Subject: linear servo controller for our sputtering machines

We need a linear servo controller: a mains-powered box that holds one small brushed DC motor with a tachometer at the speed set by a ±10 V command, in both directions. Switching drives disturb the gauges beside it. We build 200 machines a year, one unit in each.

The motor takes ±20 V at 0.7 A continuously, even stalled, and 1.7 A for half a second. It must be braked when our enable loop opens. Mains is 230 V ±10%, 50 Hz. The cabinet air is dry, 0 to 45 °C.

The box bolts to a panel with four M5 screws driven from behind, on 142 x 144 mm, over 5 mm spacers. There is room for 260 mm along the 142 mm side, 180 mm across and 170 mm out from the panel, plugs not counted, with free air beyond. Only one end can be reached, so cables, fuse and commissioning adjustments belong there, usable with the box closed. Our cables end in an IEC C13 mains connector, a 15-way D-sub with 4-40 screws, and a four-way 5.08 mm plug for motor and tachometer. The D-sub is plugged in by feel, and we have had sockets dented.

One technician holds the box while another drives the screws, so please stay under 5 kg. Expect 100 N of hand pressure on the outer edge of either end, 60 N pushes and tugs on the mains and signal plugs, and 5 g shocks on the lorry. It must meet IP20, with at most 0.1 Ω from the inlet's earth to any panel.

We aim to pay EUR 600 a unit, and EUR 2,000 for tooling in all. Your sheet-metal and control-panel workshop would build it: one fitter at a bench, with hand tools.

The designer's answer:

**A stalled motor sets the heat**

I design for ±24 V and 0.8 A, with 2 A for about a second, so that the customer's motor never sits at the limit. A linear full bridge keeps switching noise away from the gauges, and swings both ways from two modest rails. A 15-0-15 V transformer gives 15 x 1.41 = 21 V peak, or about 19 V a rail after diode drop and ripple. The two rails make 38 V, which leaves 14 V for transistors and resistors at 24 V out. I estimate 1.7 A in the winding at 0.8 A out. A 56 VA transformer carries 56 / 30 = 1.87 A, so that is the size I buy.

Stall is the worst continuous case. One transistor conducts in each half of the bridge, and each half drops 19 V x 0.8 A = 15 W, of which about 14 W stays in the transistor. That suggests two equal heat sinks, each carrying one half bridge: a PNP and an NPN transistor in TO-3 cans.

The simplest scheme is finned sinks in still air, without a fan. A sink that fits this box has about 0.055 m² of surface. At 5 W/m²K that is 3.6 K/W, so 14 W raises it 51 K, to 96 °C in 45 °C air. I want thermal switches that open at 90 °C, so still air loses. With a fan I estimate 1.4 K/W, which gives 45 + 20 = 65 °C.

**Fitting it into 260 x 180 x 170**

The big items are the transformer, 62 mm over its coil, a 166 x 155 mm board, and sinks 39 mm deep. In a row, even with the board turned, they need 62 + 155 + 39 = 256 mm. The end walls, fuse cap and sink screws add 16 mm, and the limit is 260. So the board goes above the transformer, on four pillars 65 mm long. The transformer's top is at 57.0 mm and the board's underside at 66.2, which leaves 9.2 mm for soldered leads.

The sinks stand upright on the left end wall. The fan sits high in the right wall and blows over the board. The air turns down past the board's left edge, through the fins, and leaves by slots low in the left wall and in the cover's sides. There are 44 slots of 58 mm², or 2,555 mm², against 1,845 mm² of open ring in the fan. A 60 mm fan above the board's lamps and trimmers brings the chassis to 145 mm. With the same gaps above and below it, an 80 mm fan would put the cover 171 mm from the panel, which is too far.

**Two folded channels**

A cast box would spend the tooling money several times over. A deep folded box with a lid needs its corners welded or riveted, and the fitter would work down a well. I use two U-shaped pieces of 1.2 mm DC01 steel, laser cut, folded and zinc plated. The chassis has a base and two end walls and carries nearly everything. The cover is the other three sides. With the cover off, the top and both long sides are open, and the board slides in sideways over flanges only 16 mm high.

Sheet of 1.2 mm makes chassis and cover about 1.7 kg together. In 2 mm they would gain 1.1 kg and take the unit to 5.1 kg, over the limit.

The thin end walls need help. A 100 N push 137 mm above the fold bends a section of 160 x 1.2² / 6 = 38.4 mm³ to about 357 MPa, and DC01 yields at 280 or less. So each wall gets a 12 mm lip at the top, with two M3 screws through the cover. The push then passes to the cover as 50 N of shear in each screw. Four more screws hold the cover to the base flanges. These are spaced unevenly along the length, so the cover fits only one way round.

The cabinet's screws come from behind, so the base carries M5 clinch inserts on 142 x 144. The pillar screws' heads stand 3.7 mm below the base, within the 5 mm gap that the spacers leave.

**The sinks**

Each sink is a sawn length of 6063 extrusion, 120 mm long. The cans face the wall in a channel, and their tops stay 7.9 mm from the earthed steel. Nuts, pins and thermal switch face into the box, where the fitter can reach them. Greased mica and insulating bushes isolate the cans. The die for this profile is the one tool I spend money on; it feeds 48 m of sink a year.

**The one end that can be reached**

Mains inlet, fuse and signal socket sit in the right wall below the board. Lamps, trimmers and motor plug sit just above it. No mains reaches the board: it runs from inlet to fuse to transformer underneath, tied to one pillar, and the signal wires are tied to another. The fuse cap comes off outside after a quarter turn. Four 4.5 mm holes guide a screwdriver to the trimmers.

The D-sub sits so close to the base that a spanner cannot hold nuts behind it. One 3 mm steel plate, tapped for both screw locks, replaces them. Outside, a nylon shroud puts two tapered cheeks beside the socket's nose. It is printed from powder, because a mould cannot pay at 200 a year. Its 1 mm plate under the 5.8 mm locks puts the mated flanges 6.8 mm apart, within the 7.1 allowed.

**Stopping**

Both motor leads pass a relay on the board. The enable loop and the two thermal switches are in series with its coil. When any of them opens, a spring returns the relay and the motor is braked through a resistor. If a failed fan lets the sinks overheat, the motor therefore stops. The relay, like the trimmers and the motor connector, isn't in the model yet.

**Order on the bench**

Inserts, clinch nuts and studs are pressed into the plated sheet. The signal wires are soldered to their socket on the bench, and their plug passes through the wall's cut-out. Socket, shroud, nut plate, locks, inlet, fuse holder and earth follow. Each half bridge is built on its sink and goes in as one unit. Then come transformer, pillars and fan. The board enters from the side, 4 mm left of its seat, and moves right so that its lamps enter their holes. The 8.3 mm between board and fins allows this. The cover goes on last, with a 280 mm earth lead that lets it stand beside the chassis.

Transformer, fan, guards, connectors, semiconductors, fasteners and the hot-surface sign are catalogue parts.

**Against the email**

- Size: met. 231 mm long over the fuse cap and the sink screws, 163 mm across, 151 mm from the panel with spacers.
- Mass: met by estimate, about 4.0 kg.
- Mounting: met, M5 on 142 x 144 mm.
- Cable fits: to be tested with the customer's own cables, though the connectors follow their standards.
- Access from one end, box closed: met.
- Plugging by feel: to be tested. The cheeks leave the last 1.8 mm of the socket's nose bare.
- Gauges undisturbed: to be tested. The output stage does not switch.
- Speed control and output, both ways: to be tested. With the mains 10% low I still expect about 34 V across the rails, against 20 V wanted.
- Stall at 45 °C: to be tested with a heat run; 1.4 K/W is an estimate.
- Braking on enable: to be tested.
- Hand pressure: met, by the lips. At worst the push comes at a corner, 30 mm past a screw. That screw then takes 130 N, or 26 MPa, and the lip, 24 mm³ at the screw's hole, bends to 100 x 30 / 24 = 125 MPa. DC01 bears at least 140.
- Plug forces: met by estimate. 60 N on the inlet bends the wall to about 60 MPa, of the same 140, with the openings near that height taken out; the signal socket sits lower and bends it less.
- 5 g: to be tested, mainly for the soldered parts. The transformer pulls 56 N, which bends the base to only about 55 MPa.
- IP20: to be tested at the 24 x 17 mm motor window, which relies on the board's connector to fill it. Elsewhere met: vents and guard gaps are 3 mm, trimmer holes 4.5 mm, and IP20 need only keep out a 12 mm test finger and a 12.5 mm ball.
- Earth: to be tested. The leads, 345 mm of 0.75 mm², add only 8 mΩ.
- Price and tooling: not costed. Parts, labour and the die have yet to be priced against EUR 600 and EUR 2,000. Folded steel, a printed shroud, a single die and catalogue parts serve them.
- One fitter with hand tools: to be tried on the first unit. The clinch parts and studs need a press, so the sheet-metal workers must fit them before he starts.

Some weak spots remain. In a lasting stall at 45 °C the left wall may get as hot as the sinks, about 65 °C, and some 2 K more with the mains 10% high. That burns a hand that leans on it, so the cover carries a self-adhesive hot-surface sign, 50 mm a side, at this end, which is out of reach until the box is unbolted. Before release the heat run must show how hot the wall gets, also with the fan stopped. A cable hood that laps over its flange will not seat fully on the raised screw locks. The customer has yet to tell us whether his hoods do; if so, the locks must be shorter by that lap. If the tachometer lead breaks, the speed loop cannot brake at a limit switch. I estimate up to a dozen motor turns before it stops, so the machine's overtravel must allow for that. An overrun can also crush a hand, so before release the board must be made to sense the broken lead, without mistaking a stall for one, and drop the relay, which brakes without the tachometer. This need is missed. A small current through the tachometer's winding would show a break even at standstill, but its size, the trip level and the delay have yet to be worked out from the tachometer's resistance and voltage. The model doesn't have this sensing. Nothing holds the axis with the power off. I must ask the customer whether it can then move by itself, in which case it needs a holding brake.

design.py (build123d, millimetres) builds the pieces and their assembly, and ends with product, the parts list, where each made piece names the folder of its shop programs. Its other words: bodies: what moves as one, the first standing still; joins: how the copies of a body hold; joints: a tree, each at 0 in the pose drawn; holds_by: the pair that keeps a setting, or hand, or load; order: each copy with the way it comes from, and how far; show: about six seconds of the product at work; comes_out: pulls right out; part_of: the larger machine; yearly: how many are made in a year; spec: the ratings, loads, sizes and flows of such a product; turn: leaves its place by turning; harnesses: wires and cables with their ends, holds and runs, cut to length.

FILE: design.py
"""Linear servo controller: 230 V in, +-24 V 0.8 A out."""
from build123d import *


# Case: x along the base, y up from its underside, z across it from the middle
T = 1.2
BEND_R = T
BEND_OUT = BEND_R + T
LENGTH, WIDTH = 217, 160
DEPTH = 145
COVER_LENGTH = 224
PLAY = 0.3  # a side, wherever a folded piece goes over another
MID = WIDTH / 2 + PLAY + T
WALL = LENGTH / 2
INNER = WALL - T
LIP, LIP_LENGTH = 12, 154  # ties each end wall to the cover
LIP_SCREWS = [(i * (WALL - 7), k * 50) for i in (-1, 1) for k in (-1, 1)]
FLANGE_LENGTH = 192
FLANGE_HEIGHT = 16
RELIEF_WIDTH = 2
RELIEF_DEPTH = BEND_OUT + 0.5  # the slit runs past the bend
CLEAR = {3: 3.4, 4: 4.3, 5: 5.5}
CLINCH_HOLE = {3: 4.2, 5: 6.4}
COVER_SCREWS = [(x, 9.5) for x in (-80, 60)]  # uneven, so that the cover fits one way round
COVER_HOLE, COUNTERSINK, SUNK_HEAD = 4.4, 6, 5.5  # ISO 7046 M3: the cone is wider than the head, to take its rim
VENT, VENT_PITCH = (20, 3), 7
SIDE_VENTS = [(i * VENT_PITCH, 30) for i in range(-7, 8)]  # the air leaves past the transformer
SIGN, SIGN_SIDE, SIGN_FILM = (-80, 0), 50, 0.1  # warns of the hot left wall, place as (x, z)

# Base: the unit mounts on four ISO M5 x 0.8 inserts, over spacers that clear the screw heads
SPAN_X, SPAN_Z, PILLAR_SHIFT = 142, 144, 17
INSERTS = [(i * SPAN_X / 2, k * SPAN_Z / 2) for i in (-1, 1) for k in (-1, 1)]
PILLARS = [(x + PILLAR_SHIFT, z) for x, z in INSERTS]
CORE_X, FRAME_SPAN = 25, 79
FRAME_SCREWS = [(CORE_X, k * FRAME_SPAN / 2) for k in (-1, 1)]
SLOT_ANGLES = (28, 105)

# Right wall, places as (y, z). Signal socket: IEC 60807-3 DA-15 with 4-40 UNC screw locks
DSUB = (10.5, 54.5)  # its cut-out stays two thicknesses from the bend
DSUB_NOSE, DSUB_BACK, DSUB_FLANGE = (24.7, 7.9, 6), (27.5, 10.7, 5), (39.2, 12.5, 1)
DSUB_CUTOUT, DSUB_PITCH, DSUB_ROWS, DSUB_CUP = (28.8, 11.4), 2.74, 2.84, 3.5
LOCK_SPAN, LOCK_HOLE, LOCK_AF, LOCK_HEIGHT = 33.3, 3.1, 5, 5.8  # mated flanges stand 6.8 apart, of the 7.1 allowed
UNC4_D, UNC4_PITCH, LOCK_STUD, LOCK_BORE = 2.85, 0.635, 8, 4.5
NUT_PLATE = (42, 15.5, 3)  # takes both screw locks, where a spanner has no room
LOCKS = [(DSUB[0], DSUB[1] + k * LOCK_SPAN / 2) for k in (-1, 1)]
SHROUD_PLATE, SHROUD_HEIGHT, SHROUD_FOOT, SHROUD_CREST = 1, 4.2, 34, 20
SHROUD_WINDOW = (27, 10)  # clears the plug's shell
FUSE, FUSE_D, FUSE_BEZEL, FUSE_CAP = (25, -60), 16, 3, 7
FUSE_THREAD, FUSE_BODY, FUSE_TABS = 12, 24, 7  # takes an IEC 60127 link 5 x 20
FUSE_FLATS, FUSE_PLAY = 11, 0.3  # flats keep the holder from turning with its cap
INLET, INLET_CUTOUT, INLET_SPAN = (32, -15), (28, 20), 40  # IEC 60320 C14
INLET_FLANGE, INLET_BODY = 3, 16
INLET_PINS = {"L": (-7, -2), "N": (7, -2), "E": (0, 2)}  # seen into the mouth with earth up, line is on the left
INLET_SCREWS = [(INLET[0], INLET[1] + k * INLET_SPAN / 2) for k in (-1, 1)]
TAB, SPADE = 7, 4.8  # length of tabs, and width of those that take a push-on receptacle
EARTH, EARTH_D = (36, 24), 4
WALL_BOND, COVER_BOND = (115, -45), (70, -45)  # studs of the cover's earth lead, the second as (x, z)
LAMP_Z, LAMP_HOLE, LAMP_AXIS = (-28, -18), 4.5, 3
TRIMMER_Z, TRIMMER_HOLE, TRIMMER_AXIS = (-2, 8, 18, 28), 4.5, 4.2  # each hole guides the tool onto a screw just behind it
MOTOR_Z, MOTOR_WINDOW = -50, (24, 17)  # for a 4-way 5.08 mm pluggable terminal

# Fan, 60 mm standard frame: it blows in over the board, whose edge turns the air down through the sinks
FAN, FAN_SIZE, FAN_DEPTH, FAN_BORE, FAN_SPAN = (109, 0), 60, 25, 57, 50
FAN_HUB, FAN_SPINDLE, FAN_STRUT = 30, 8, 3
FAN_SCREWS = [(FAN[0] + i * FAN_SPAN / 2, FAN[1] + k * FAN_SPAN / 2) for i in (-1, 1) for k in (-1, 1)]
GUARD_WIRE, GUARD_PITCH = 1.5, 4.5

# Heat sinks on the left wall: x across, y along the fins, z from the wall
SINK_Z, SINK_SPAN, SINK_SCREW_Y = (-35.5, 35.5), 60, 7
SINK_LENGTH, SINK_WIDTH, SINK_ROWS = 120, 69, 112
SINK_Y = SINK_SCREW_Y + SINK_ROWS / 2
SINK_HOLES = [(i * SINK_SPAN / 2, k * SINK_ROWS / 2) for i in (-1, 1) for k in (-1, 1)]
SINK_SCREWS = [(SINK_Y + y, z + x) for z in SINK_Z for x, y in SINK_HOLES]
WALL_VENTS = [(16, z + i * VENT_PITCH) for z in SINK_Z for i in range(-3, 4)]  # outlets of the ducts round the cans
SEAT, SEAT_WIDTH, SKIM, WEB = 16, 28, 0.3, 5
WEB_TOP = SEAT + WEB
FIN_X, FIN_ROOT, FIN_TIP, FIN_R, FOOT = (17, 25, 33), 3, 1.8, 0.6, 6
FIN_REACH = (39, 39, 31)  # the outer fins clear the mounting bolts
SPRING_WASHER = 0.9

# Output transistors: JEDEC TO-3
TO3_Y, TO3_SPAN, TO3_FLANGE, TO3_PIN = (-34, 34), 30.1, 1.6, 11.5  # the live washers stay 6 from the switch, however it turns
TO3_BOLTS = [(0, k * TO3_SPAN / 2) for k in (-1, 1)]
TO3_PINS = [(k * 5.45, -1.8) for k in (-1, 1)]
TO3_HOLE, MICA, BUSH_FLANGE, WASHER = 4, 0.1, 1.2, 0.5
TAG_REACH, TAG_HEIGHT = 7, 6
SWITCH_BODY, SWITCH_TABS = 11, 9

# Safety transformer to IEC 61558-2-6, EI66 in a channel frame; x across the core, y up, z along the stack
CORE, FRAME_T, FRAME_LENGTH = (66, 55, 40), 0.8, 94
FRAME_NUT = (9, 5)  # an M5 nut is fixed in each foot, where a spanner has no room
COIL, COIL_R = (43, 32, 62), 10
COIL_Y = T + CORE[1] / 2
MAINS, PRIMARY_AMPS, SECONDARY_AMPS = 230, 0.28, 1.87

# Board on its pillars, places as (x, z), but (y, z) for its openings in the right wall
PILLAR_AF, PILLAR_LENGTH, PILLAR_THREAD, PILLAR_DRILL = 8, 65, 11, 14
PILLAR_ENDS = {"foot": (5, 0.8), "head": (4, 0.7)}
BOARD_T, BOARD_LEFT, BOARD_RIGHT, BOARD_WIDTH, BOARD_R = 2, -60, 106, 155, 2
BOARD_Y = T + PILLAR_LENGTH
BOARD_TOP = BOARD_Y + BOARD_T
NOTCH = (10, 22)  # the signal wires come up through it
PLUG_X, FAN_PLUG = BOARD_LEFT + 8, (78, -43)
SIGNAL_PLUG = (BOARD_RIGHT - NOTCH[0] - 10, DSUB[1] - 2)
LAMP_X = BOARD_RIGHT - 3
TRIMMERS = [(BOARD_TOP + TRIMMER_AXIS, z) for z in TRIMMER_Z]
MOTOR = (BOARD_TOP + MOTOR_WINDOW[1] / 2 - 1, MOTOR_Z)
LAMPS = [(BOARD_TOP + LAMP_AXIS, z) for z in LAMP_Z]

# Round holes of the chassis: diameter and places
BASE_HOLES = [(CLINCH_HOLE[5], INSERTS), (CLEAR[5], PILLARS + FRAME_SCREWS)]
RIGHT_HOLES = [(LOCK_HOLE, LOCKS), (CLINCH_HOLE[3], INLET_SCREWS), (EARTH_D, [EARTH, WALL_BOND]), (LAMP_HOLE, LAMPS),
               (TRIMMER_HOLE, TRIMMERS), (FAN_BORE, [FAN]), (CLEAR[4], FAN_SCREWS)]

ABOVE = (Align.CENTER, Align.CENTER, Align.MIN)
BELOW = (Align.CENTER, Align.CENTER, Align.MAX)
STANDING = (Align.CENTER, Align.MIN)
UP, DOWN, RIGHT, LEFT, FLIP = Rot(-90, 0, 0), Rot(90, 0, 0), Rot(0, 90, 0), Rot(0, -90, 0), Rot(0, 180, 0)
COVER_SEATS = [*[Pos(x, y, k * MID) * Rot(90 - 90 * k, 0, 0) for k in (-1, 1) for x, y in COVER_SCREWS],
               *[Pos(x, DEPTH + T, z) * UP for x, z in LIP_SCREWS]]


# ---- Sketches

def channel(width, height):
    """Section of a bent U by its outside sizes, its back on the x axis."""
    with BuildSketch() as s:
        Rectangle(width, height, align=STANDING)
        fillet(s.vertices().group_by(Axis.Y)[0], BEND_OUT)
        with Locations((0, T)):
            RectangleRounded(width - 2 * T, 2 * height, BEND_R, align=STANDING, mode=Mode.SUBTRACT)
    return s.sketch


def d_shape(width, height, r=2.5):
    """D-sub outline with flanks at 10 degrees, narrow side toward -y."""
    with BuildSketch() as s:
        Trapezoid(width - 2 * r, height - 2 * r, 80, rotation=180)
        offset(amount=r)
    return s.sketch


def flatted(d, flats):
    with BuildSketch() as s:
        Circle(d / 2)
        Rectangle(d, flats, mode=Mode.INTERSECT)
    return s.sketch


def right_wall_openings():
    """Sketch x is the height on the wall, sketch y runs across the case."""
    with BuildSketch() as s:
        for d, places in RIGHT_HOLES:
            with Locations(*places):
                Circle(d / 2)
        with Locations(FUSE):
            add(flatted(FUSE_THREAD + FUSE_PLAY, FUSE_FLATS + FUSE_PLAY), rotation=90)
        with Locations(DSUB):
            add(d_shape(*DSUB_CUTOUT), rotation=-90)
        for place, size in ((INLET, INLET_CUTOUT), (MOTOR, MOTOR_WINDOW)):
            with Locations(place):
                RectangleRounded(*size, 1.5, rotation=90)
    return s.sketch


def nut_plate_outline():
    with BuildSketch() as s:
        RectangleRounded(*NUT_PLATE[:2], 2)
        add(d_shape(*DSUB_CUTOUT), mode=Mode.SUBTRACT)
    return s.sketch


def sink_profile():
    def fin(x, root, tip):
        half = (FIN_ROOT / 2, FIN_TIP / 2) if tip > root else (-FIN_ROOT / 2, -FIN_TIP / 2)
        return (x - half[0], root), (x + half[0], root), (x + half[1], tip), (x - half[1], tip)

    raw, leg = SEAT - SKIM, FIN_X[1] - FIN_ROOT / 2
    with BuildSketch() as s:
        with Locations((0, raw)):
            Rectangle(SINK_WIDTH / 2, WEB + SKIM, align=Align.MIN)
        with Locations((leg, 0)):
            Rectangle(FIN_ROOT, raw, align=Align.MIN)
            Rectangle(SINK_WIDTH / 2 - leg, FOOT, align=Align.MIN)
        for x, tip in zip(FIN_X, FIN_REACH):
            Polygon(*fin(x, WEB_TOP, tip), align=None)
        Polygon(*fin(FIN_X[0], raw, FOOT / 2), align=None)
        mirror(about=Plane.YZ)
        fillet([v for v in s.vertices() if abs(v.X) > 1], FIN_R)
    return s.sketch


def to3_outline(rim=0):
    with BuildSketch() as s:
        Polygon((15.4, 0), (0, 22.6), (-15.4, 0), (0, -22.6), align=None)
        fillet([v for v in s.vertices() if abs(v.Y) < 1], 12.7)
        fillet([v for v in s.vertices() if abs(v.X) < 1], 4.2)
        if rim:
            offset(amount=rim)
        with Locations(*TO3_BOLTS):
            Circle(TO3_HOLE / 2, mode=Mode.SUBTRACT)
    return s.sketch


def board_outline():
    """Sketch y is the case's -z."""
    with BuildSketch() as s:
        with Locations(((BOARD_LEFT + BOARD_RIGHT) / 2, 0)):
            Rectangle(BOARD_RIGHT - BOARD_LEFT, BOARD_WIDTH)
        with Locations((BOARD_RIGHT, -SIGNAL_PLUG[1])):
            Rectangle(2 * NOTCH[0], NOTCH[1], mode=Mode.SUBTRACT)
        fillet(s.vertices(), BOARD_R)
    return s.sketch


# ---- Made pieces

def make_chassis():
    base = Plane.XZ
    with BuildPart() as p:
        with BuildSketch():
            add(channel(LENGTH, DEPTH - RELIEF_DEPTH))
        extrude(amount=WIDTH / 2, both=True)
        with BuildSketch():  # lips
            with Locations((0, DEPTH)):
                add(channel(LENGTH, LIP), rotation=180)
                Rectangle(LENGTH - 2 * LIP, LIP, mode=Mode.SUBTRACT)
        extrude(amount=LIP_LENGTH / 2, both=True)
        with BuildSketch(base.offset(-DEPTH)):
            with Locations(*LIP_SCREWS):
                Circle(CLINCH_HOLE[3] / 2)
        extrude(amount=T, mode=Mode.SUBTRACT)
        with BuildSketch(base):  # room for the flanges, and their relief slits
            with GridLocations(0, WIDTH, 1, 2):
                Rectangle(FLANGE_LENGTH, 2 * BEND_OUT)
            with GridLocations(FLANGE_LENGTH + RELIEF_WIDTH, WIDTH, 2, 2):
                RectangleRounded(RELIEF_WIDTH, 2 * RELIEF_DEPTH, RELIEF_DEPTH - BEND_OUT)
        extrude(amount=-T, mode=Mode.SUBTRACT)
        with BuildSketch(Plane.ZY):
            add(channel(WIDTH, FLANGE_HEIGHT))
        extrude(amount=FLANGE_LENGTH / 2, both=True)
        with BuildSketch(base):
            for d, places in BASE_HOLES:
                with Locations(*places):
                    Circle(d / 2)
        extrude(amount=-T, mode=Mode.SUBTRACT)
        with BuildSketch(Plane.YZ.offset(INNER)):
            add(right_wall_openings())
        extrude(amount=T, mode=Mode.SUBTRACT)
        with BuildSketch(Plane.YZ.offset(-WALL)):
            with Locations(*SINK_SCREWS):
                Circle(CLEAR[4] / 2)
            with Locations(*WALL_VENTS):
                SlotOverall(*VENT)
        extrude(amount=T, mode=Mode.SUBTRACT)
        with Locations(*COVER_SCREWS):
            Hole(CLINCH_HOLE[3] / 2)
    return p.part


def make_cover():
    with BuildPart() as p:
        with BuildSketch(Plane.ZY):
            with Locations((0, DEPTH + T)):
                add(channel(2 * MID, DEPTH + T), rotation=180)
        extrude(amount=COVER_LENGTH / 2, both=True)
        with BuildSketch():
            with Locations(*SIDE_VENTS):
                SlotOverall(*VENT, rotation=90)
        extrude(amount=MID, both=True, mode=Mode.SUBTRACT)
        with BuildSketch(Plane.XZ.offset(-DEPTH)):
            with Locations(COVER_BOND):
                Circle(EARTH_D / 2)
        extrude(amount=-T, mode=Mode.SUBTRACT)
        with Locations(*COVER_SEATS):
            CounterSinkHole(COVER_HOLE / 2, COUNTERSINK / 2, T, 90)
    return p.part


def make_heat_sink():
    with BuildPart() as p:
        with BuildSketch(Plane.XZ):
            add(sink_profile())
        extrude(amount=SINK_LENGTH / 2, both=True)
        Box(SEAT_WIDTH, SINK_LENGTH, SEAT, align=ABOVE, mode=Mode.SUBTRACT)
        with BuildSketch():  # TO-3 seats, and M4 for the thermal switch
            with Locations(*[(0, y) for y in TO3_Y]), Locations(*TO3_BOLTS, *TO3_PINS):
                Circle(TO3_HOLE / 2)
            Circle(4 / 2)
        extrude(amount=WEB_TOP, mode=Mode.SUBTRACT)
        with Locations(*SINK_HOLES):  # M4
            Cylinder(4 / 2, FOOT, align=ABOVE, mode=Mode.SUBTRACT)
    return p.part


def make_pillar():
    with BuildPart() as p:
        with BuildSketch():
            RegularPolygon(PILLAR_AF / 2, 6, major_radius=False)
        extrude(amount=PILLAR_LENGTH)
        for end, (d, pitch) in zip((Rot(180, 0, 0), Pos(0, 0, PILLAR_LENGTH)), PILLAR_ENDS.values()):
            with Locations(end):
                CounterBoreHole((d - pitch) / 2, d / 2, PILLAR_THREAD, PILLAR_DRILL)
    return p.part


def make_shroud():
    """Guards the socket's nose with two tapered cheeks."""
    with BuildPart() as p:
        with BuildSketch(Plane.XZ) as cheek:
            Polygon((-SHROUD_FOOT / 2, 0), (SHROUD_FOOT / 2, 0), (SHROUD_CREST / 2, SHROUD_HEIGHT),
                    (-SHROUD_CREST / 2, SHROUD_HEIGHT), align=None)
            fillet(cheek.vertices().group_by(Axis.Y)[-1], 4)
        extrude(amount=DSUB_FLANGE[1] / 2, both=True)
        Box(SHROUD_FOOT, SHROUD_WINDOW[1], SHROUD_HEIGHT, align=ABOVE, mode=Mode.SUBTRACT)
        with BuildSketch():
            RectangleRounded(*DSUB_FLANGE[:2], 2.5)
            RectangleRounded(*SHROUD_WINDOW, 2, mode=Mode.SUBTRACT)
            with GridLocations(LOCK_SPAN, 0, 2, 1):
                Circle(CLEAR[3] / 2, mode=Mode.SUBTRACT)
        extrude(amount=SHROUD_PLATE)
    return p.part


def make_nut_plate():
    with BuildPart() as p:
        extrude(nut_plate_outline(), amount=NUT_PLATE[2])
        with GridLocations(LOCK_SPAN, 0, 2, 1):
            Hole(UNC4_D / 2)
    return p.part


def make_board():
    with BuildPart() as p:
        with BuildSketch():
            add(board_outline())
            with Locations(*[(x, -z) for x, z in PILLARS]):
                Circle(CLEAR[4] / 2, mode=Mode.SUBTRACT)
        extrude(amount=BOARD_T)
    return p.part


# ---- Bought pieces

def cross_recess(span, top):
    with BuildPart() as p:
        with BuildSketch(Plane.XZ, Plane.YZ):
            Polygon((-span / 2, top), (-span / 8, top - span / 2), (span / 8, top - span / 2), (span / 2, top), align=None)
        extrude(amount=span / 10, both=True)
        with Locations((0, 0, top)):
            Cone(span / 12, span / 3.5, span / 2, align=BELOW)
    return p.part


def make_pan_screw(d, length, head, height):
    with BuildPart() as p:
        Cylinder(head / 2, height, align=ABOVE)
        fillet(p.edges().sort_by(Axis.Z)[-1], 0.65 * height)
        Cylinder(d / 2, length, align=BELOW)
        add(cross_recess(d, height), mode=Mode.SUBTRACT)
    return p.part


def make_slotted_screw(d=5, length=10, head=9.5, height=3):
    with BuildPart() as p:
        Cylinder(head / 2, height, align=ABOVE)
        fillet(p.edges().sort_by(Axis.Z)[-1], 1)
        Cylinder(d / 2, length, align=BELOW)
        with Locations((0, 0, height)):
            Box(head, 1.3, 1.4, align=BELOW, mode=Mode.SUBTRACT)
    return p.part


def make_countersunk_screw(d=3, length=8):
    with BuildPart() as p:
        Cone(d / 2, COUNTERSINK / 2, (COUNTERSINK - d) / 2, align=BELOW)
        Cylinder(SUNK_HEAD / 2, length, align=BELOW, mode=Mode.INTERSECT)
        Cylinder(d / 2, length, align=BELOW)
        add(cross_recess(d, 0), mode=Mode.SUBTRACT)
    return p.part


def make_ring(bore, outside, height):
    with BuildPart() as p:
        Cylinder(outside / 2, height, align=ABOVE)
        Hole(bore / 2)
    return p.part


def make_collared(bore, collar, height, shank, length):
    """Clinch nuts and insulating bushes."""
    with BuildPart() as p:
        Cylinder(collar / 2, height, align=ABOVE)
        Cylinder(shank / 2, length, align=BELOW)
        Hole(bore / 2)
    return p.part


def make_insert():
    with BuildPart() as p:
        add(make_collared(5, 8.7, 2, CLINCH_HOLE[5], 0.9))
        chamfer(p.edges().group_by(Axis.Z)[0].sort_by(SortBy.RADIUS)[0], 0.5)
    return p.part


def make_nut(d, af, height):
    with BuildPart() as p:
        with BuildSketch():
            RegularPolygon(af / 2, 6, major_radius=False, rotation=30)
            Circle(d / 2, mode=Mode.SUBTRACT)
        extrude(amount=height)
    return p.part


def make_rod(d, length):
    with BuildPart() as p:
        Cylinder(d / 2, length, align=ABOVE)
    return p.part


def make_screw_lock():
    with BuildPart() as p:
        Cylinder(0.6 * LOCK_AF, LOCK_HEIGHT, align=ABOVE)
        chamfer(p.edges().sort_by(Axis.Z)[-1], 0.35)
        with BuildSketch():
            RegularPolygon(LOCK_AF / 2, 6, major_radius=False, rotation=30)
        extrude(amount=LOCK_HEIGHT, mode=Mode.INTERSECT)
        Cylinder(UNC4_D / 2, LOCK_STUD, align=BELOW)
        with Locations((0, 0, LOCK_HEIGHT)):
            Hole(UNC4_D / 2, LOCK_BORE)
    return p.part


def make_dsub():
    contacts = [((i - (n - 1) / 2) * DSUB_PITCH, k * DSUB_ROWS / 2) for n, k in ((8, 1), (7, -1)) for i in range(n)]
    front = DSUB_FLANGE[2] + DSUB_NOSE[2]
    with BuildPart() as p:
        with BuildSketch():
            RectangleRounded(*DSUB_FLANGE[:2], 1)
            with GridLocations(LOCK_SPAN, 0, 2, 1):
                Circle(LOCK_HOLE / 2, mode=Mode.SUBTRACT)
        extrude(amount=DSUB_FLANGE[2])
        extrude(d_shape(*DSUB_NOSE[:2]), amount=front)
        chamfer(p.edges().group_by(Axis.Z)[-1], 0.7)
        extrude(d_shape(*DSUB_BACK[:2]), amount=-DSUB_BACK[2])
        with Locations((0, 0, front)), Locations(*contacts):
            Hole(0.55, 5)
        with Locations((0, 0, -DSUB_BACK[2])), Locations(*contacts):
            Cylinder(0.75, DSUB_CUP, align=BELOW)
    return p.part


def make_inlet():
    floor = INLET_FLANGE - 17
    with BuildPart() as p:
        with BuildSketch() as s:
            Polygon((-15, -11.3), (15, -11.3), (27, 0), (15, 11.3), (-15, 11.3), (-27, 0), align=None)
            fillet(s.vertices(), 4.5)
        extrude(amount=INLET_FLANGE)
        with BuildSketch():
            RectangleRounded(INLET_CUTOUT[0] - 0.6, INLET_CUTOUT[1] - 0.6, 2)
        extrude(amount=-INLET_BODY)
        with BuildSketch(Plane.XY.offset(floor)) as s:
            Rectangle(24.4, 16.4)
            chamfer(s.vertices().group_by(Axis.Y)[-1], 4.5)
        extrude(amount=INLET_FLANGE - floor, mode=Mode.SUBTRACT)
        for pole, (x, y) in INLET_PINS.items():
            with Locations((x, y, floor)):
                Box(2, 4, 15 if pole == "E" else 12, align=ABOVE)
            with Locations((x, y, -INLET_BODY)):
                Box(0.8, SPADE, TAB, align=BELOW)
        with Locations((0, 0, INLET_FLANGE)), GridLocations(INLET_SPAN, 0, 2, 1):
            CounterSinkHole(CLEAR[3] / 2, COUNTERSINK / 2, INLET_FLANGE, 90)
    return p.part


def make_fuse_holder():
    with BuildPart() as p:
        Cylinder(FUSE_D / 2, FUSE_BEZEL, align=ABOVE)
        extrude(flatted(FUSE_THREAD, FUSE_FLATS), amount=-10)
        Cylinder(5, FUSE_BODY, align=BELOW)
        with Locations((0, 0, FUSE_BEZEL)):
            CounterBoreHole(2.7, 4.5, 9, 23)
        with Locations((0, 0, -FUSE_BODY)), GridLocations(0, FUSE_TABS, 1, 2):
            Box(SPADE, 0.5, TAB, align=BELOW)
    return p.part


def make_fuse_cap():
    with BuildPart() as p:
        Cylinder(FUSE_D / 2, FUSE_CAP, align=ABOVE)
        fillet(p.edges().sort_by(Axis.Z)[-1], 1)
        Cylinder(4.4, 8, align=BELOW)
        with Locations((0, 0, -3)):
            Cylinder(2.5, 5, align=BELOW, mode=Mode.SUBTRACT)
        with Locations((0, 0, FUSE_CAP)):
            Box(10, 1.5, 1.5, align=BELOW, mode=Mode.SUBTRACT)
    return p.part


def make_transformer():
    """The interleaved core in its frame, which is crimped round both ends of the stack."""
    width, height, stack = CORE
    with BuildPart() as p:
        with BuildSketch() as s:
            Rectangle(width + 2 * FRAME_T, height + FRAME_T, align=STANDING)
            fillet(s.vertices().group_by(Axis.Y)[-1], 2 * FRAME_T)
            Rectangle(FRAME_LENGTH, FRAME_T, align=STANDING)
            with Locations((0, height / 2)):
                Rectangle(*COIL[:2], mode=Mode.SUBTRACT)
        extrude(amount=stack / 2 + FRAME_T, both=True)
        with BuildSketch(*[Plane.XY.offset(z) for z in (-stack / 2 - FRAME_T, stack / 2)]):
            Rectangle(width - 10, height - 5, align=STANDING)
        extrude(amount=FRAME_T, mode=Mode.SUBTRACT)
        with Locations(UP), GridLocations(FRAME_SPAN, 0, 2, 1):
            Cylinder(FRAME_NUT[0] / 2, FRAME_NUT[1], align=ABOVE)
            Hole(5 / 2)
    return p.part


def make_coil():
    """Shrouded two-chamber bobbin, with its leads anchored inside."""
    with BuildPart() as p:
        Box(*COIL)
        fillet(p.edges().filter_by(Axis.Y), COIL_R)
    return p.part


def make_fan():
    with BuildPart() as p:
        with BuildSketch():
            RectangleRounded(FAN_SIZE, FAN_SIZE, 4)
            Circle(FAN_BORE / 2, mode=Mode.SUBTRACT)
            with GridLocations(FAN_SPAN, FAN_SPAN, 2, 2):
                Circle(CLEAR[4] / 2, mode=Mode.SUBTRACT)
        extrude(amount=FAN_DEPTH)
        with BuildSketch(Plane.XY.offset(FAN_DEPTH)):
            Circle(FAN_HUB / 2)
            for angle in (0, 90):
                Rectangle(FAN_SIZE, FAN_STRUT, rotation=angle)
        extrude(amount=-FAN_STRUT)
        with Locations((0, 0, FAN_DEPTH)):
            Cylinder(FAN_SPINDLE / 2, FAN_DEPTH - 8, align=BELOW)
    return p.part


def make_fan_rotor():
    height = FAN_DEPTH - FAN_STRUT - 3
    with BuildPart() as p:
        with Locations((0, 0, 2 + height / 2)):
            with PolarLocations((FAN_BORE + FAN_HUB) / 4 - 2, 7):
                Box(17, 1.2, 18, rotation=(45, 0, 0))
            Cylinder(FAN_HUB / 2, height)
            Cylinder(FAN_BORE / 2 - 1, height, mode=Mode.INTERSECT)
        with Locations((0, 0, 8)):
            Cylinder(FAN_SPINDLE / 2 + 0.1, height, align=ABOVE, mode=Mode.SUBTRACT)
    return p.part


def make_finger_guard():
    with BuildPart() as p:
        with BuildSketch():
            for i in range(6):
                Circle(FAN_BORE / 2 - i * GUARD_PITCH + GUARD_WIRE / 2)
                Circle(FAN_BORE / 2 - i * GUARD_PITCH - GUARD_WIRE / 2, mode=Mode.SUBTRACT)
            for angle in (-45, 45):
                Rectangle(FAN_SPAN * 2 ** 0.5, 2 * GUARD_WIRE, rotation=angle)
            with GridLocations(FAN_SPAN, FAN_SPAN, 2, 2):
                Circle(4)
                Circle(CLEAR[4] / 2, mode=Mode.SUBTRACT)
        extrude(amount=GUARD_WIRE)
    return p.part


def make_transistor():
    with BuildPart() as p:
        Cylinder(10, 8, align=ABOVE)
        fillet(p.edges().sort_by(Axis.Z)[-1], 1.5)
        extrude(to3_outline(), amount=TO3_FLANGE)
        with Locations(*TO3_PINS):
            Cylinder(0.5, TO3_PIN, align=BELOW)
    return p.part


def make_mica():
    with BuildPart() as p:
        extrude(to3_outline(1), amount=MICA)
        with Locations(*TO3_PINS):
            Hole(0.8)
    return p.part


def make_solder_tag():
    with BuildPart() as p:
        Cylinder(3.5, WASHER, align=ABOVE)
        with Locations((TAG_REACH / 2, 0)):
            Box(TAG_REACH, 3, WASHER, align=ABOVE)
        with Locations((TAG_REACH, 0)):
            Box(WASHER, 3, TAG_HEIGHT, align=ABOVE)
        Hole(1.6)
    return p.part


def make_thermal_switch():
    with BuildPart() as p:
        with BuildSketch():
            RegularPolygon(8, 6, major_radius=False)
        extrude(amount=3)
        Cylinder(7.5, SWITCH_BODY, align=ABOVE)
        Cylinder(2, 6, align=BELOW)
        with Locations((0, 0, SWITCH_BODY)), GridLocations(SWITCH_TABS, 0, 2, 1):
            Box(0.5, 3, TAB, align=ABOVE)
    return p.part


def make_sign():
    """Printed film, its apex toward +y."""
    with BuildPart() as p:
        with BuildSketch() as s:
            RegularPolygon(SIGN_SIDE / 3 ** 0.5, 3, rotation=90)
            fillet(s.vertices(), 2)
        extrude(amount=SIGN_FILM)
    return p.part


def make_lamp():
    """3 mm LED in a right-angle holder, looking along +x."""
    with BuildPart() as p:
        with BuildSketch(Plane.YZ):
            with Locations((0, LAMP_AXIS)):
                Circle(1.5)
        extrude(amount=7)
        fillet(p.edges().sort_by(Axis.X)[-1], 1.4)
        Box(6, 4.6, 2 * LAMP_AXIS, align=ABOVE)
    return p.part


# ---- Places

def point(x, y, z):
    return [x, y, MID + z]


def at(x, y, z):
    return Pos(*point(x, y, z))


SEATS = [at(0, 0, 0) * seat for seat in COVER_SEATS]
AT_DSUB, AT_INLET, AT_FUSE = (at(WALL, *place) * RIGHT for place in (DSUB, INLET, FUSE))
AT_EARTH, AT_FAN = (at(INNER, *place) * LEFT for place in (EARTH, FAN))
BONDS = [at(INNER, *WALL_BOND) * LEFT, at(COVER_BOND[0], DEPTH, COVER_BOND[1]) * DOWN]
AT_CORE = at(CORE_X, T, 0) * RIGHT
SINKS = [at(-INNER, SINK_Y, z) * RIGHT for z in SINK_Z]
SWITCHES = [sink * Pos(0, 0, WEB_TOP) for sink in SINKS]
CANS = [sink * Pos(0, y, SEAT - MICA) * FLIP for sink in SINKS for y in TO3_Y]  # PNP, NPN, PNP, NPN
BUSHES = [sink * Pos(0, y + dy, WEB_TOP) for sink in SINKS for y in TO3_Y for _, dy in TO3_BOLTS]
TAGS = [bush * Pos(0, 0, BUSH_FLANGE) for bush in BUSHES[1::2]]
EARTH_NUT, EARTH_WASHER = 3.2, 0.8


# ---- Wiring and order of assembly

PX, NX, PY, NY, PZ, NZ = [1, 0, 0], [-1, 0, 0], [0, 1, 0], [0, -1, 0], [0, 0, 1], [0, 0, -1]
YELLOW_ZINC = "#b3ab66 passivated zinc steel"
FUSE_UNIT = "panel fuse holder 5 x 20 with bayonet cap, 250 V 6.3 A"
FAN_UNIT = "ball-bearing fan 60 x 25 with leads, 24 V 3 W, runs from half voltage, 56 m3/h, 90 Pa"
TRANSFORMER_UNIT = "safety transformer EI66/40 with M5 feet, leads and thermal fuse, 230 V to 15-0-15 V, 56 VA, class F, ta 60"
TRANSISTORS = ["PNP transistor-1", "NPN transistor-1", "PNP transistor-2", "NPN transistor-2"]
TRANSISTOR_NETS = [(f"BASE_{side}{half}", f"EMIT_{side}{half}", f"OUT_{half}") for half in "AB" for side in "PN"]
SINK_NETS = [(*TRANSISTOR_NETS[2 * i], *switch, *TRANSISTOR_NETS[2 * i + 1]) for i, switch in enumerate((("TRIP", "HEALTHY"), ("+12V", "TRIP")))]


def copies(name, count, batch=0):
    return [f"{name}-{batch * count + i + 1}" for i in range(count)]


def put(names, way, travel=20):
    return {"put": names, "from": way, "travel": travel}


def thread(d, pitch, start, end, male=True):
    return {"male": male, "d": d, "pitch": pitch, "from": [0, 0, start], "to": [0, 0, end]}


def spot(place, x, y, z):
    return [round(v, 2) for v in (place * Pos(x, y, z)).position]


def solder(copy, where, out, **more):
    return {"on": copy, "by": "solder", "at": where, "out": out, **more}


def spade(copy, where):
    return {"on": copy, "by": f"spade {SPADE}", "at": where, "out": NX}  # fully insulated


def leads(copy, where, out, row, pitch):
    return {"on": copy, "by": "lead", "at": where, "out": out, "row": row, "pitch": pitch}


def ring(stud, where, axis, out=NZ):
    # The lug lies under the nut; its thickness is left out of the stack
    return {"on": stud, "by": "ring M4", "at": where, "out": out, "row": axis}


def plug(ref, **more):
    return {"board": "Servo board-1", "ref": ref, "after": "Board screw-1", **more}


def sink_steps(i):
    """One half of the bridge is built up on its sink, then goes in as one."""
    return [{"group": f"half bridge {i + 1}", "steps": [
        {"put": copies("Heat sink", 1, i)},
        put(copies("Thermal switch", 1, i), PX, 30),
        put(copies("Mica washer", 2, i), NX),
        put(TRANSISTORS[2 * i:2 * i + 2], NX, 30),
        put(copies("Insulating bush", 4, i) + copies("Pin sleeve", 4, i), PX, 30),
        put(copies("Transistor screw", 4, i), NX, 30),
        put(copies("Plain washer", 2, i) + copies("Solder tag", 2, i), PX),
        put(copies("Crinkle washer", 4, i), PX),
        put(copies("Transistor nut", 4, i), PX)]},
        {"put": [f"@half bridge {i + 1}"], "path": [[0, 2, 0], [20, 0, 0], [0, DEPTH, 0]]},
        put(copies("Lock washer", 4, i), NX),
        put(copies("Sink screw", 4, i), NX)]


RISER_X, LOOP_Y = BOARD_LEFT - 6, BOARD_TOP + 22  # wires rise past the board's edge and loop over into their plugs


def sink_harness(i):
    """One plug serves both transistors and the thermal switch of a sink."""
    z = SINK_Z[i]
    ends = {"plug": plug(f"J{i + 4}", keyed="both sinks are wired alike, and neither reaches another socket"),
            "switch": solder(f"Thermal switch-{i + 1}", spot(SWITCHES[i], 0, 1.5, SWITCH_BODY + TAB - 1), PY, row=PZ, pitch=SWITCH_TABS)}
    for n, side in enumerate(("pnp", "npn"), 2 * i):
        ends[side] = solder(TRANSISTORS[n], spot(CANS[n], 0, TO3_PINS[0][1], -TO3_PIN), PX,
                            pins={pin: spot(CANS[n], x, y, -TO3_PIN) for pin, (x, y) in zip("BE", TO3_PINS)})
        ends[f"{side} tag"] = solder(f"Solder tag-{n + 1}", spot(TAGS[n], TAG_REACH, 0, TAG_HEIGHT), PX)
    rise = [point(RISER_X, BOARD_Y - 6, z - 11), point(RISER_X + 4, LOOP_Y, z - 9)]
    wires = [("pnp.B", "white", 0.05), ("pnp.E", "red", 0.85), ("pnp tag.1", "yellow", 0.85), ("switch.1", "violet", 0.05),
             ("switch.2", "violet", 0.05), ("npn.B", "grey", 0.05), ("npn.E", "black", 0.85), ("npn tag.1", "yellow", 0.85)]
    return {"name": f"Half bridge {i + 1}", "after": f"@half bridge {i + 1}", "ends": ends,
            "runs": [["pnp", 105, *rise, "plug"], ["pnp tag", 85, *rise, "plug"], ["switch", 55, point(RISER_X + 4, LOOP_Y, z), "plug"],
                     ["npn", 45, "plug"], ["npn tag", 55, "plug"]],
            "wires": [[net, f"plug.{n}", end, f"AWG22 silicone {colour}", amps]
                      for n, (net, (end, colour, amps)) in enumerate(zip(SINK_NETS[i], wires), 1)]}


def inlet_tab(pole):
    return spade("Mains inlet-1", spot(AT_INLET, *INLET_PINS[pole], -INLET_BODY - TAB))


def fuse_tab(k):
    return spade("Fuse holder-1", spot(AT_FUSE, 0, k * FUSE_TABS / 2, -FUSE_BODY - TAB))

SIGNALS = {"CMD_P": "brown", "CMD_N": "red", "IMON": "orange", "READY": "grey",
           "LIMIT_F": "yellow", "LIMIT_R": "blue", "ENABLE": "violet", "GND": "black"}  # D-sub pins 1 to 8
HARNESSES = [
    {"name": "Earth", "after": "Earth nut-1",
     "ends": {"inlet": inlet_tab("E"),
              "stud": ring("Earth stud-1", spot(AT_EARTH, 0, 0, EARTH_WASHER + EARTH_NUT), NX)},
     "runs": [["inlet", 65, "stud"]],
     "wires": [["PE", "inlet.1", "stud.1", "0.75 mm2 green-yellow"]]},
    {"name": "Cover earth", "after": "Toothed washer-3",  # long enough to stand the cover beside the chassis
     "ends": {"wall": ring("Bond stud-1", spot(BONDS[0], 0, 0, EARTH_WASHER), NX),
              "cover": ring("Bond stud-2", spot(BONDS[1], 0, 0, EARTH_WASHER), NY, NX)},
     "runs": [["wall", 280, point(85, 120, -72), point(-10, 132, -72), point(-25, 136, -58), point(-10, 140, -45), "cover"]],
     "wires": [["PE", "wall.1", "cover.1", "0.75 mm2 green-yellow"]]},
    {"name": "Mains", "after": "Black screw-1",
     "ends": {"live": inlet_tab("L"), "neutral": inlet_tab("N"), "fuse in": fuse_tab(1), "fuse out": fuse_tab(-1),
              "coil": leads("Transformer coil-1", point(CORE_X + COIL[2] / 2, COIL_Y - COIL[1] / 4, -6), PX, PZ, 6)},
     "holds": {"anchor": {"tie": "Pillar-3", "at": point(PILLARS[2][0] - PILLAR_AF / 2 - 3, 46, PILLARS[2][1]), "along": PY}},
     "runs": [["live", 85, "anchor", 55, "fuse in"], ["neutral", 70, "anchor"], ["coil", 100, "anchor", 55, "fuse out"]],
     "wires": [[*wire, PRIMARY_AMPS] for wire in (
         ("L", "live.1", "fuse in.1", "0.75 mm2 brown"), ("L_FUSED", "fuse out.1", "coil.1", "0.75 mm2 brown"),
         ("N", "neutral.1", "coil.2", "0.75 mm2 blue"))]},
    {"name": "Secondary", "after": "Slotted screw-1",
     "ends": {"plug": plug("J1"), "coil": leads("Transformer coil-1", point(CORE_X - COIL[2] / 2, COIL_Y + COIL[1] / 4, 0), NX, PZ, 4)},
     "runs": [["coil", 125, point(RISER_X + 2, BOARD_Y - 6, 0), point(RISER_X + 4, LOOP_Y + 4, 0), "plug"]],
     "wires": [[net, f"coil.{i}", f"plug.{i}", f"AWG20 {colour}", SECONDARY_AMPS]
               for i, (net, colour) in enumerate((("SEC1", "orange"), ("GND", "black"), ("SEC2", "orange")), 1)]},
    {"name": "Fan", "after": "Fan nut-1",
     "ends": {"plug": plug("J6"), "fan": leads("Fan-1", point(INNER - FAN_DEPTH + FAN_STRUT, FAN[0], FAN[1] - FAN_SIZE / 2), NZ, PY, 2)},
     "runs": [["fan", 60, "plug"]],
     "wires": [["VP", "fan.1", "plug.1", "AWG26 red", 0.13], ["GND", "fan.2", "plug.2", "AWG26 black", 0.13]]},
    {"name": "Signals", "after": "Signal socket-1",  # soldered on the bench: the plug passes the cut-out and the nut plate
     "ends": {"plug": plug("J2"),
              "cups": solder("Signal socket-1", spot(AT_DSUB, 0, DSUB_ROWS / 2, -DSUB_BACK[2] - DSUB_CUP), NX, row=PZ, pitch=DSUB_PITCH)},
     "holds": {"relief": {"tie": "Pillar-4", "at": point(PILLARS[3][0], 38, PILLARS[3][1] - PILLAR_AF / 2 - 1.8), "along": PY,
                          "after": "Black screw-1"}},
     "runs": [["cups", 40, "relief", 95, point(BOARD_RIGHT - 4, BOARD_Y, SIGNAL_PLUG[1]), point(BOARD_RIGHT - 11, LOOP_Y + 4, SIGNAL_PLUG[1]), "plug"]],
     "wires": [[net, f"cups.{i}", f"plug.{i}", f"AWG26 {colour}", 0.04] for i, (net, colour) in enumerate(SIGNALS.items(), 1)]},
    *[sink_harness(i) for i in range(2)]]

if __name__ == "__main__":
    sink, pillar, guard = make_heat_sink(), make_pillar(), make_finger_guard()
    clinch5, clinch3 = make_insert(), make_collared(3, 6.3, 1.5, CLINCH_HOLE[3], 0.9)
    pan5, pan4, pan3 = make_pan_screw(5, 10, 9.5, 3.7), make_pan_screw(4, 8, 8, 3.1), make_pan_screw(3, 14, 5.6, 2.4)
    slotted, countersunk, lock = make_slotted_screw(), make_countersunk_screw(), make_screw_lock()
    nut3, nut4 = make_nut(3, 5.5, 2.4), make_nut(4, 7, EARTH_NUT)
    washer3, spring4, toothed4 = make_ring(3.2, 7, WASHER), make_ring(4.1, 7.6, SPRING_WASHER), make_ring(4.3, 8, EARTH_WASHER)
    can, mica, tag, switch, lamp = make_transistor(), make_mica(), make_solder_tag(), make_thermal_switch(), make_lamp()
    bush, sleeve = make_collared(3.1, 7, BUSH_FLANGE, TO3_HOLE - 0.1, WEB - 0.5), make_ring(0.8, 2.4, WEB + 2)
    assembly = Compound(children=[
        at(0, 0, 0) * make_chassis(),  # Chassis-1
        at(0, 0, 0) * make_cover(),  # Cover-1
        at(SIGN[0], DEPTH + T, SIGN[1]) * UP * make_sign(),  # Hot surface sign-1
        *[at(x, T, z) * UP * clinch5 for x, z in INSERTS],  # Mounting insert
        *[seat * Pos(0, 0, -2 * T - PLAY) * FLIP * clinch3 for seat in SEATS[:4]],  # Clinch nut
        *[seat * Pos(0, 0, -2 * T) * FLIP * clinch3 for seat in SEATS[4:]],  # Clinch nut
        *[at(INNER, y, z) * LEFT * clinch3 for y, z in INLET_SCREWS],  # Clinch nut
        *[seat * countersunk for seat in SEATS],  # Countersunk screw
        *[at(WALL + INLET_FLANGE, y, z) * RIGHT * countersunk for y, z in INLET_SCREWS],  # Countersunk screw
        AT_DSUB * make_dsub(),  # Signal socket-1
        AT_DSUB * Pos(0, 0, DSUB_FLANGE[2]) * make_shroud(),  # Shroud-1
        *[at(WALL + DSUB_FLANGE[2] + SHROUD_PLATE, y, z) * RIGHT * lock for y, z in LOCKS],  # Screw lock
        AT_DSUB * Pos(0, 0, -T - NUT_PLATE[2]) * make_nut_plate(),  # Nut plate-1
        AT_INLET * make_inlet(),  # Mains inlet-1
        AT_FUSE * make_fuse_holder(),  # Fuse holder-1
        AT_FUSE * Pos(0, 0, FUSE_BEZEL) * make_fuse_cap(),  # Fuse cap-1
        AT_FUSE * FLIP * make_rod(5, 20),  # Fuse-1
        at(INNER, *FUSE) * LEFT * make_nut(FUSE_THREAD, 15, 3),  # Panel nut-1
        AT_EARTH * Pos(0, 0, -T) * make_rod(EARTH_D, 16),  # Earth stud-1
        *[AT_EARTH * Pos(0, 0, i * (EARTH_WASHER + EARTH_NUT)) * toothed4 for i in (0, 1)],  # Toothed washer
        *[AT_EARTH * Pos(0, 0, EARTH_WASHER + i * (EARTH_WASHER + EARTH_NUT)) * nut4 for i in (0, 1)],  # Earth nut
        *[place * Pos(0, 0, -T) * make_rod(EARTH_D, 10) for place in BONDS],  # Bond stud
        *[place * toothed4 for place in BONDS],  # Toothed washer
        *[place * Pos(0, 0, EARTH_WASHER) * nut4 for place in BONDS],  # Earth nut
        AT_FAN * make_fan(),  # Fan-1
        AT_FAN * make_fan_rotor(),  # Fan rotor-1
        *[AT_FAN * Pos(0, 0, z) * guard for z in (-T - GUARD_WIRE, FAN_DEPTH)],  # Finger guard
        *[at(WALL + GUARD_WIRE, y, z) * RIGHT * make_pan_screw(4, 35, 8, 3.1) for y, z in FAN_SCREWS],  # Fan screw
        *[at(INNER - FAN_DEPTH - GUARD_WIRE, y, z) * LEFT * make_nut(4, 7, 5) for y, z in FAN_SCREWS],  # Fan nut
        AT_CORE * make_transformer(),  # Transformer-1
        at(CORE_X, COIL_Y, 0) * RIGHT * make_coil(),  # Transformer coil-1
        *[at(x, 0, z) * DOWN * Rot(0, 0, a) * slotted for (x, z), a in zip(FRAME_SCREWS, SLOT_ANGLES)],  # Slotted screw
        *[place * sink for place in SINKS],  # Heat sink
        *[place * Pos(0, 0, -MICA) * mica for place in CANS],  # Mica washer
        *[place * can for place in CANS[0::2]],  # PNP transistor
        *[place * can for place in CANS[1::2]],  # NPN transistor
        *[place * Pos(x, y, -MICA) * FLIP * sleeve for place in CANS for x, y in TO3_PINS],  # Pin sleeve
        *[place * Pos(x, y, TO3_FLANGE) * pan3 for place in CANS for x, y in TO3_BOLTS],  # Transistor screw
        *[place * bush for place in BUSHES],  # Insulating bush
        *[place * Pos(0, 0, BUSH_FLANGE) * washer3 for place in BUSHES[0::2]],  # Plain washer
        *[place * tag for place in TAGS],  # Solder tag
        *[place * Pos(0, 0, BUSH_FLANGE + WASHER) * washer3 for place in BUSHES],  # Crinkle washer
        *[place * Pos(0, 0, BUSH_FLANGE + 2 * WASHER) * nut3 for place in BUSHES],  # Transistor nut
        *[place * switch for place in SWITCHES],  # Thermal switch
        *[at(-WALL, y, z) * LEFT * spring4 for y, z in SINK_SCREWS],  # Lock washer
        *[at(-WALL - SPRING_WASHER, y, z) * LEFT * pan4 for y, z in SINK_SCREWS],  # Sink screw
        *[at(x, T, z) * UP * pillar for x, z in PILLARS],  # Pillar
        *[at(x, 0, z) * DOWN * pan5 for x, z in PILLARS],  # Black screw
        at(0, BOARD_Y, 0) * UP * make_board(),  # Servo board-1
        at(LAMP_X, BOARD_TOP, LAMP_Z[0]) * UP * lamp,  # Power LED-1
        at(LAMP_X, BOARD_TOP, LAMP_Z[1]) * UP * lamp,  # Ready LED-1
        *[at(x, BOARD_TOP, z) * UP * spring4 for x, z in PILLARS],  # Lock washer
        *[at(x, BOARD_TOP + SPRING_WASHER, z) * UP * make_pan_screw(4, 10, 8, 3.1) for x, z in PILLARS],  # Board screw
    ])

product = {
    "name": "Linear servo controller unit",
    "yearly": 200,
    "part_of": "sputtering machine",
    "pieces": {
        # The edges of chassis and cover are deburred before they are folded
        "Chassis": {"folder": "chassis", "material": "steel DC01", "finish": YELLOW_ZINC},
        "Cover": {"folder": "cover", "material": "steel DC01", "finish": YELLOW_ZINC},
        "Nut plate": {"folder": "nut_plate", "material": "steel DC01", "finish": YELLOW_ZINC},
        "Heat sink": {"folder": "heat_sink", "material": "aluminium 6063-T6", "finish": "black anodised aluminium"},
        "Pillar": {"folder": "pillar", "material": "brass C360", "finish": "nickel"},
        "Shroud": {"folder": "shroud", "material": "PA12", "finish": "black plastic"},
        "Servo board": {"folder": "board", "material": "FR4", "finish": "green plastic"},
        "Transformer": {"bought": TRANSFORMER_UNIT, "material": "steel", "finish": "zinc steel", "grams": 920,
                        "threads": [{"male": False, "d": 5, "pitch": 0.8, "from": [z, 0, 0], "to": [z, FRAME_NUT[1], 0]} for _, z in FRAME_SCREWS]},
        "Transformer coil": {"bought": TRANSFORMER_UNIT, "material": "PA6-GF30 V0", "finish": "white plastic", "grams": 220},
        "Fan": {"bought": FAN_UNIT, "material": "PBT-GF30 V0", "finish": "black plastic", "grams": 42},
        "Fan rotor": {"bought": FAN_UNIT, "material": "PBT-GF30 V0", "finish": "black plastic", "grams": 24},
        "Finger guard": {"bought": "wire finger guard, 60 mm", "material": "steel", "finish": "nickel"},
        "Fan screw": {"bought": "ISO7045 M4x35"},
        "Fan nut": {"bought": "ISO10511 M4"},
        "Mounting insert": {"bought": "CLINCH M5"},
        "Clinch nut": {"bought": "CLINCH M3"},
        # The screws of the base and the screw locks go in with thread-locking compound
        "Black screw": {"bought": "ISO7045 M5x10", "finish": "blackened steel"},
        "Slotted screw": {"bought": "slotted pan head screw ISO 1580 M5 x 10", "material": "steel", "finish": "nickel",
                          "threads": [thread(5, 0.8, 0, -10)]},
        "Countersunk screw": {"bought": "countersunk screw ISO 7046 M3 x 8, cross recess", "material": "steel", "finish": "zinc steel",
                              "threads": [thread(3, 0.5, -1.5, -8)]},
        "Sink screw": {"bought": "ISO7045 M4x8"},
        "Board screw": {"bought": "ISO7045 M4x10"},
        "Lock washer": {"bought": "lock washer DIN 127 B4", "material": "steel", "finish": "zinc steel"},
        "Transistor screw": {"bought": "ISO7045 M3x14"},
        "Transistor nut": {"bought": "ISO4032 M3"},
        "Plain washer": {"bought": "ISO7089 M3"},
        "Crinkle washer": {"bought": "DIN137 M3"},
        "Earth stud": {"bought": "STUD M4x16"},
        "Bond stud": {"bought": "STUD M4x10"},
        "Earth nut": {"bought": "ISO4032 M4"},
        "Toothed washer": {"bought": "toothed washer DIN 6798 A4.3", "material": "steel", "finish": "zinc steel"},
        "Signal socket": {"bought": "D-sub 15 socket, solder cups, 5 A", "material": "PBT-GF30 V0", "finish": "black plastic", "grams": 8},
        "Screw lock": {"bought": "D-sub screw lock 4-40 UNC, hexagon 5 x 5.8", "material": "brass", "finish": "nickel",
                       "threads": [thread(UNC4_D, UNC4_PITCH, 0, -LOCK_STUD),
                                   thread(UNC4_D, UNC4_PITCH, LOCK_HEIGHT, LOCK_HEIGHT - LOCK_BORE, False)]},
        "Mains inlet": {"bought": "IEC 60320 C14 flanged inlet, 250 V 10 A", "material": "PA6 V0", "finish": "black plastic", "grams": 12},
        "Fuse holder": {"bought": FUSE_UNIT, "material": "PBT-GF30 V0", "finish": "black plastic", "grams": 6,
                        "threads": [thread(FUSE_THREAD, 1, 0, -10)]},
        "Fuse cap": {"bought": FUSE_UNIT, "material": "PBT-GF30 V0", "finish": "black plastic", "grams": 3},
        "Panel nut": {"bought": "panel nut M12 x 1", "material": "PA6 V0", "finish": "black plastic",
                      "threads": [thread(FUSE_THREAD, 1, 0, 3, False)]},
        "Fuse": {"bought": "fuse 5 x 20, T400 mA 250 V", "material": "ceramic", "finish": "white ceramic", "grams": 1},
        # One diagonal pair conducts at a time: 6 W each at full speed, 14 W stalled at 0.8 A, 25 W for the second at peak
        "PNP transistor": {"bought": "power transistor MJ2955, TO-3, 8 W mean loss", "material": "steel", "finish": "nickel", "grams": 12},
        "NPN transistor": {"bought": "power transistor 2N3055, TO-3, 8 W mean loss", "material": "steel", "finish": "nickel", "grams": 12},
        "Mica washer": {"bought": "mica washer TO-3, greased", "material": "mica sheet", "finish": "light grey plastic", "grams": 0.2},
        "Insulating bush": {"bought": "insulating bush for M3", "material": "PA6-GF30", "finish": "white plastic"},
        "Pin sleeve": {"bought": "silicone sleeve 0.8 x 2.4 x 7", "material": "silicone", "finish": "red rubber"},
        "Solder tag": {"bought": "angled solder tag for M3", "material": "brass", "finish": "tin"},
        "Thermal switch": {"bought": "bimetal thermal cut-out switch, opens at 90 C, M4 stud", "material": "brass", "finish": "black plastic",
                           "grams": 8, "threads": [thread(4, 0.7, 0, -6)]},
        "Hot surface sign": {"bought": "self-adhesive warning sign ISO 7010 W017, hot surface, 50 mm", "material": "PC",
                             "finish": "yellow plastic", "grams": 0.1},
        "Power LED": {"bought": "right-angle indicator LED, 3 mm green, 2 V 0.012 W", "material": "PC", "finish": "green plastic", "grams": 0.4},
        "Ready LED": {"bought": "right-angle indicator LED, 3 mm yellow, 2 V 0.012 W", "material": "PC", "finish": "yellow plastic", "grams": 0.4}},
    "bodies": {"case": ["Chassis-1"], "fuse carrier": ["Fuse cap-1", "Fuse-1"], "rotor": ["Fan rotor-1"]},
    # The cap's bayonet lets it slide only after the quarter turn
    "joints": [{"name": "fuse", "type": "turn-slide", "on": "case", "moves": "fuse carrier", "at": point(WALL, *FUSE), "axis": PX,
                "range": {"slide": [0, 25], "turn": [0, 90]}, "comes_out": True, "holds_by": ["Fuse holder-1", "Fuse cap-1"]},
               {"name": "fan", "type": "hinge", "on": "case", "moves": "rotor", "at": point(INNER - FAN_DEPTH / 2, *FAN), "axis": NX}],
    "joins": [
        # Self-clinching: the sheet flows into a groove under a knurled head
        *[[name, "Chassis-1", "press"] for name in copies("Mounting insert", 4) + copies("Clinch nut", 10) + ["Earth stud-1", "Bond stud-1"]],
        ["Bond stud-2", "Cover-1", "press"],
        *[[name, TRANSISTORS[i // 2], "press"] for i, name in enumerate(copies("Pin sleeve", 8))],  # stretched over the pins
        ["Power LED-1", "Servo board-1", "solder"], ["Ready LED-1", "Servo board-1", "solder"],
        ["Hot surface sign-1", "Cover-1", "glue"],  # by its own adhesive back
        ["Fuse-1", "Fuse cap-1", "press"]],  # a spring clip in the cap grips the link
    "harnesses": HARNESSES,
    "order": [
        {"put": ["Chassis-1"]},
        put(copies("Mounting insert", 4), PY),
        *[put(copies("Clinch nut", 2, i), way, 10) for i, way in enumerate((PZ, NZ, NY, NY, NX))],
        put(["Earth stud-1", "Bond stud-1"], PX),
        {"group": "signal lead", "steps": [{"put": ["Signal socket-1"]}]},
        put(["@signal lead"], PX),
        put(["Shroud-1"], PX),
        put(["Nut plate-1"], NX),
        put(copies("Screw lock", 2), PX),
        put(["Mains inlet-1"], PX, 30),
        put(copies("Countersunk screw", 2, 4), PX),
        {"group": "fuse", "steps": [{"put": ["Fuse cap-1"]}, put(["Fuse-1"], NX), put(["Fuse holder-1"], NX, 30)]},
        put(["@fuse"], PX, 40),
        put(["Panel nut-1"], NX, 35),
        *[put([name], NX) for name in ("Toothed washer-1", "Earth nut-1", "Toothed washer-2", "Earth nut-2")],
        *sink_steps(0), *sink_steps(1),
        put(["Transformer-1", "Transformer coil-1"], PY, DEPTH),
        put(copies("Slotted screw", 2), NY),
        put(copies("Pillar", 4), PY, DEPTH),
        put(copies("Black screw", 4), NY),
        put(["Fan-1", "Fan rotor-1"], NX, 30),
        put(["Finger guard-1"], PX), put(copies("Fan screw", 4), PX, 40),
        put(["Finger guard-2"], NX), put(copies("Fan nut", 4), NX),
        {"group": "board", "steps": [{"put": ["Servo board-1"]}, put(["Power LED-1", "Ready LED-1"], PY)]},
        {"put": ["@board"], "path": [[-4, 0, 0], [0, 2, 0], [0, 0, -WIDTH]]},
        put(copies("Lock washer", 4, 2), PY),
        put(copies("Board screw", 4), PY),
        put(["Toothed washer-3"], NX), put(["Earth nut-3"], NX),
        {"group": "cover", "steps": [{"put": ["Cover-1"]}, put(["Bond stud-2"], PY), put(["Toothed washer-4"], NY), put(["Earth nut-4"], NY),
                                     put(["Hot surface sign-1"], PY)]},
        put(["@cover"], PY, DEPTH + 5),
        *[put(copies("Countersunk screw", 2, i), way) for i, way in enumerate((NZ, PZ, PY, PY))]],
    "show": [{"move": {"fuse.turn": 90}, "seconds": 0.5}, {"move": {"fuse.slide": 25}, "seconds": 1},
             {"move": {"fuse.slide": 0}, "seconds": 1}, {"move": {"fuse.turn": 0}, "seconds": 0.5},
             {"light": True, "seconds": 0.5}, {"move": {"fan": 2160}, "seconds": 3, "steady": True}],
    # Watts are the mains VA. Stalled at 0.8 A each sink sheds 14 W at about 1.4 K/W in the fan's air: 70 C in air of 50 C
    "spec": {"size": [231, 150, 163], "grams": 4000, "volts": MAINS, "watts": 60, "ip": 20, "range_c": [0, 50],
             "loads": [{"on": "Mains inlet-1", "newtons": 60, "way": NX},
                       *[{"on": "Chassis-1", "newtons": 100, "way": way, "at": point(x, DEPTH - LIP / 2, 0)} for x, way in ((WALL, NX), (-WALL, PX))]],
             "mates": [*[[name, "M5"] for name in copies("Mounting insert", 4)],
                       ["Signal socket-1", "D-sub 15"], ["Mains inlet-1", "IEC 60320 C14"]]},
}
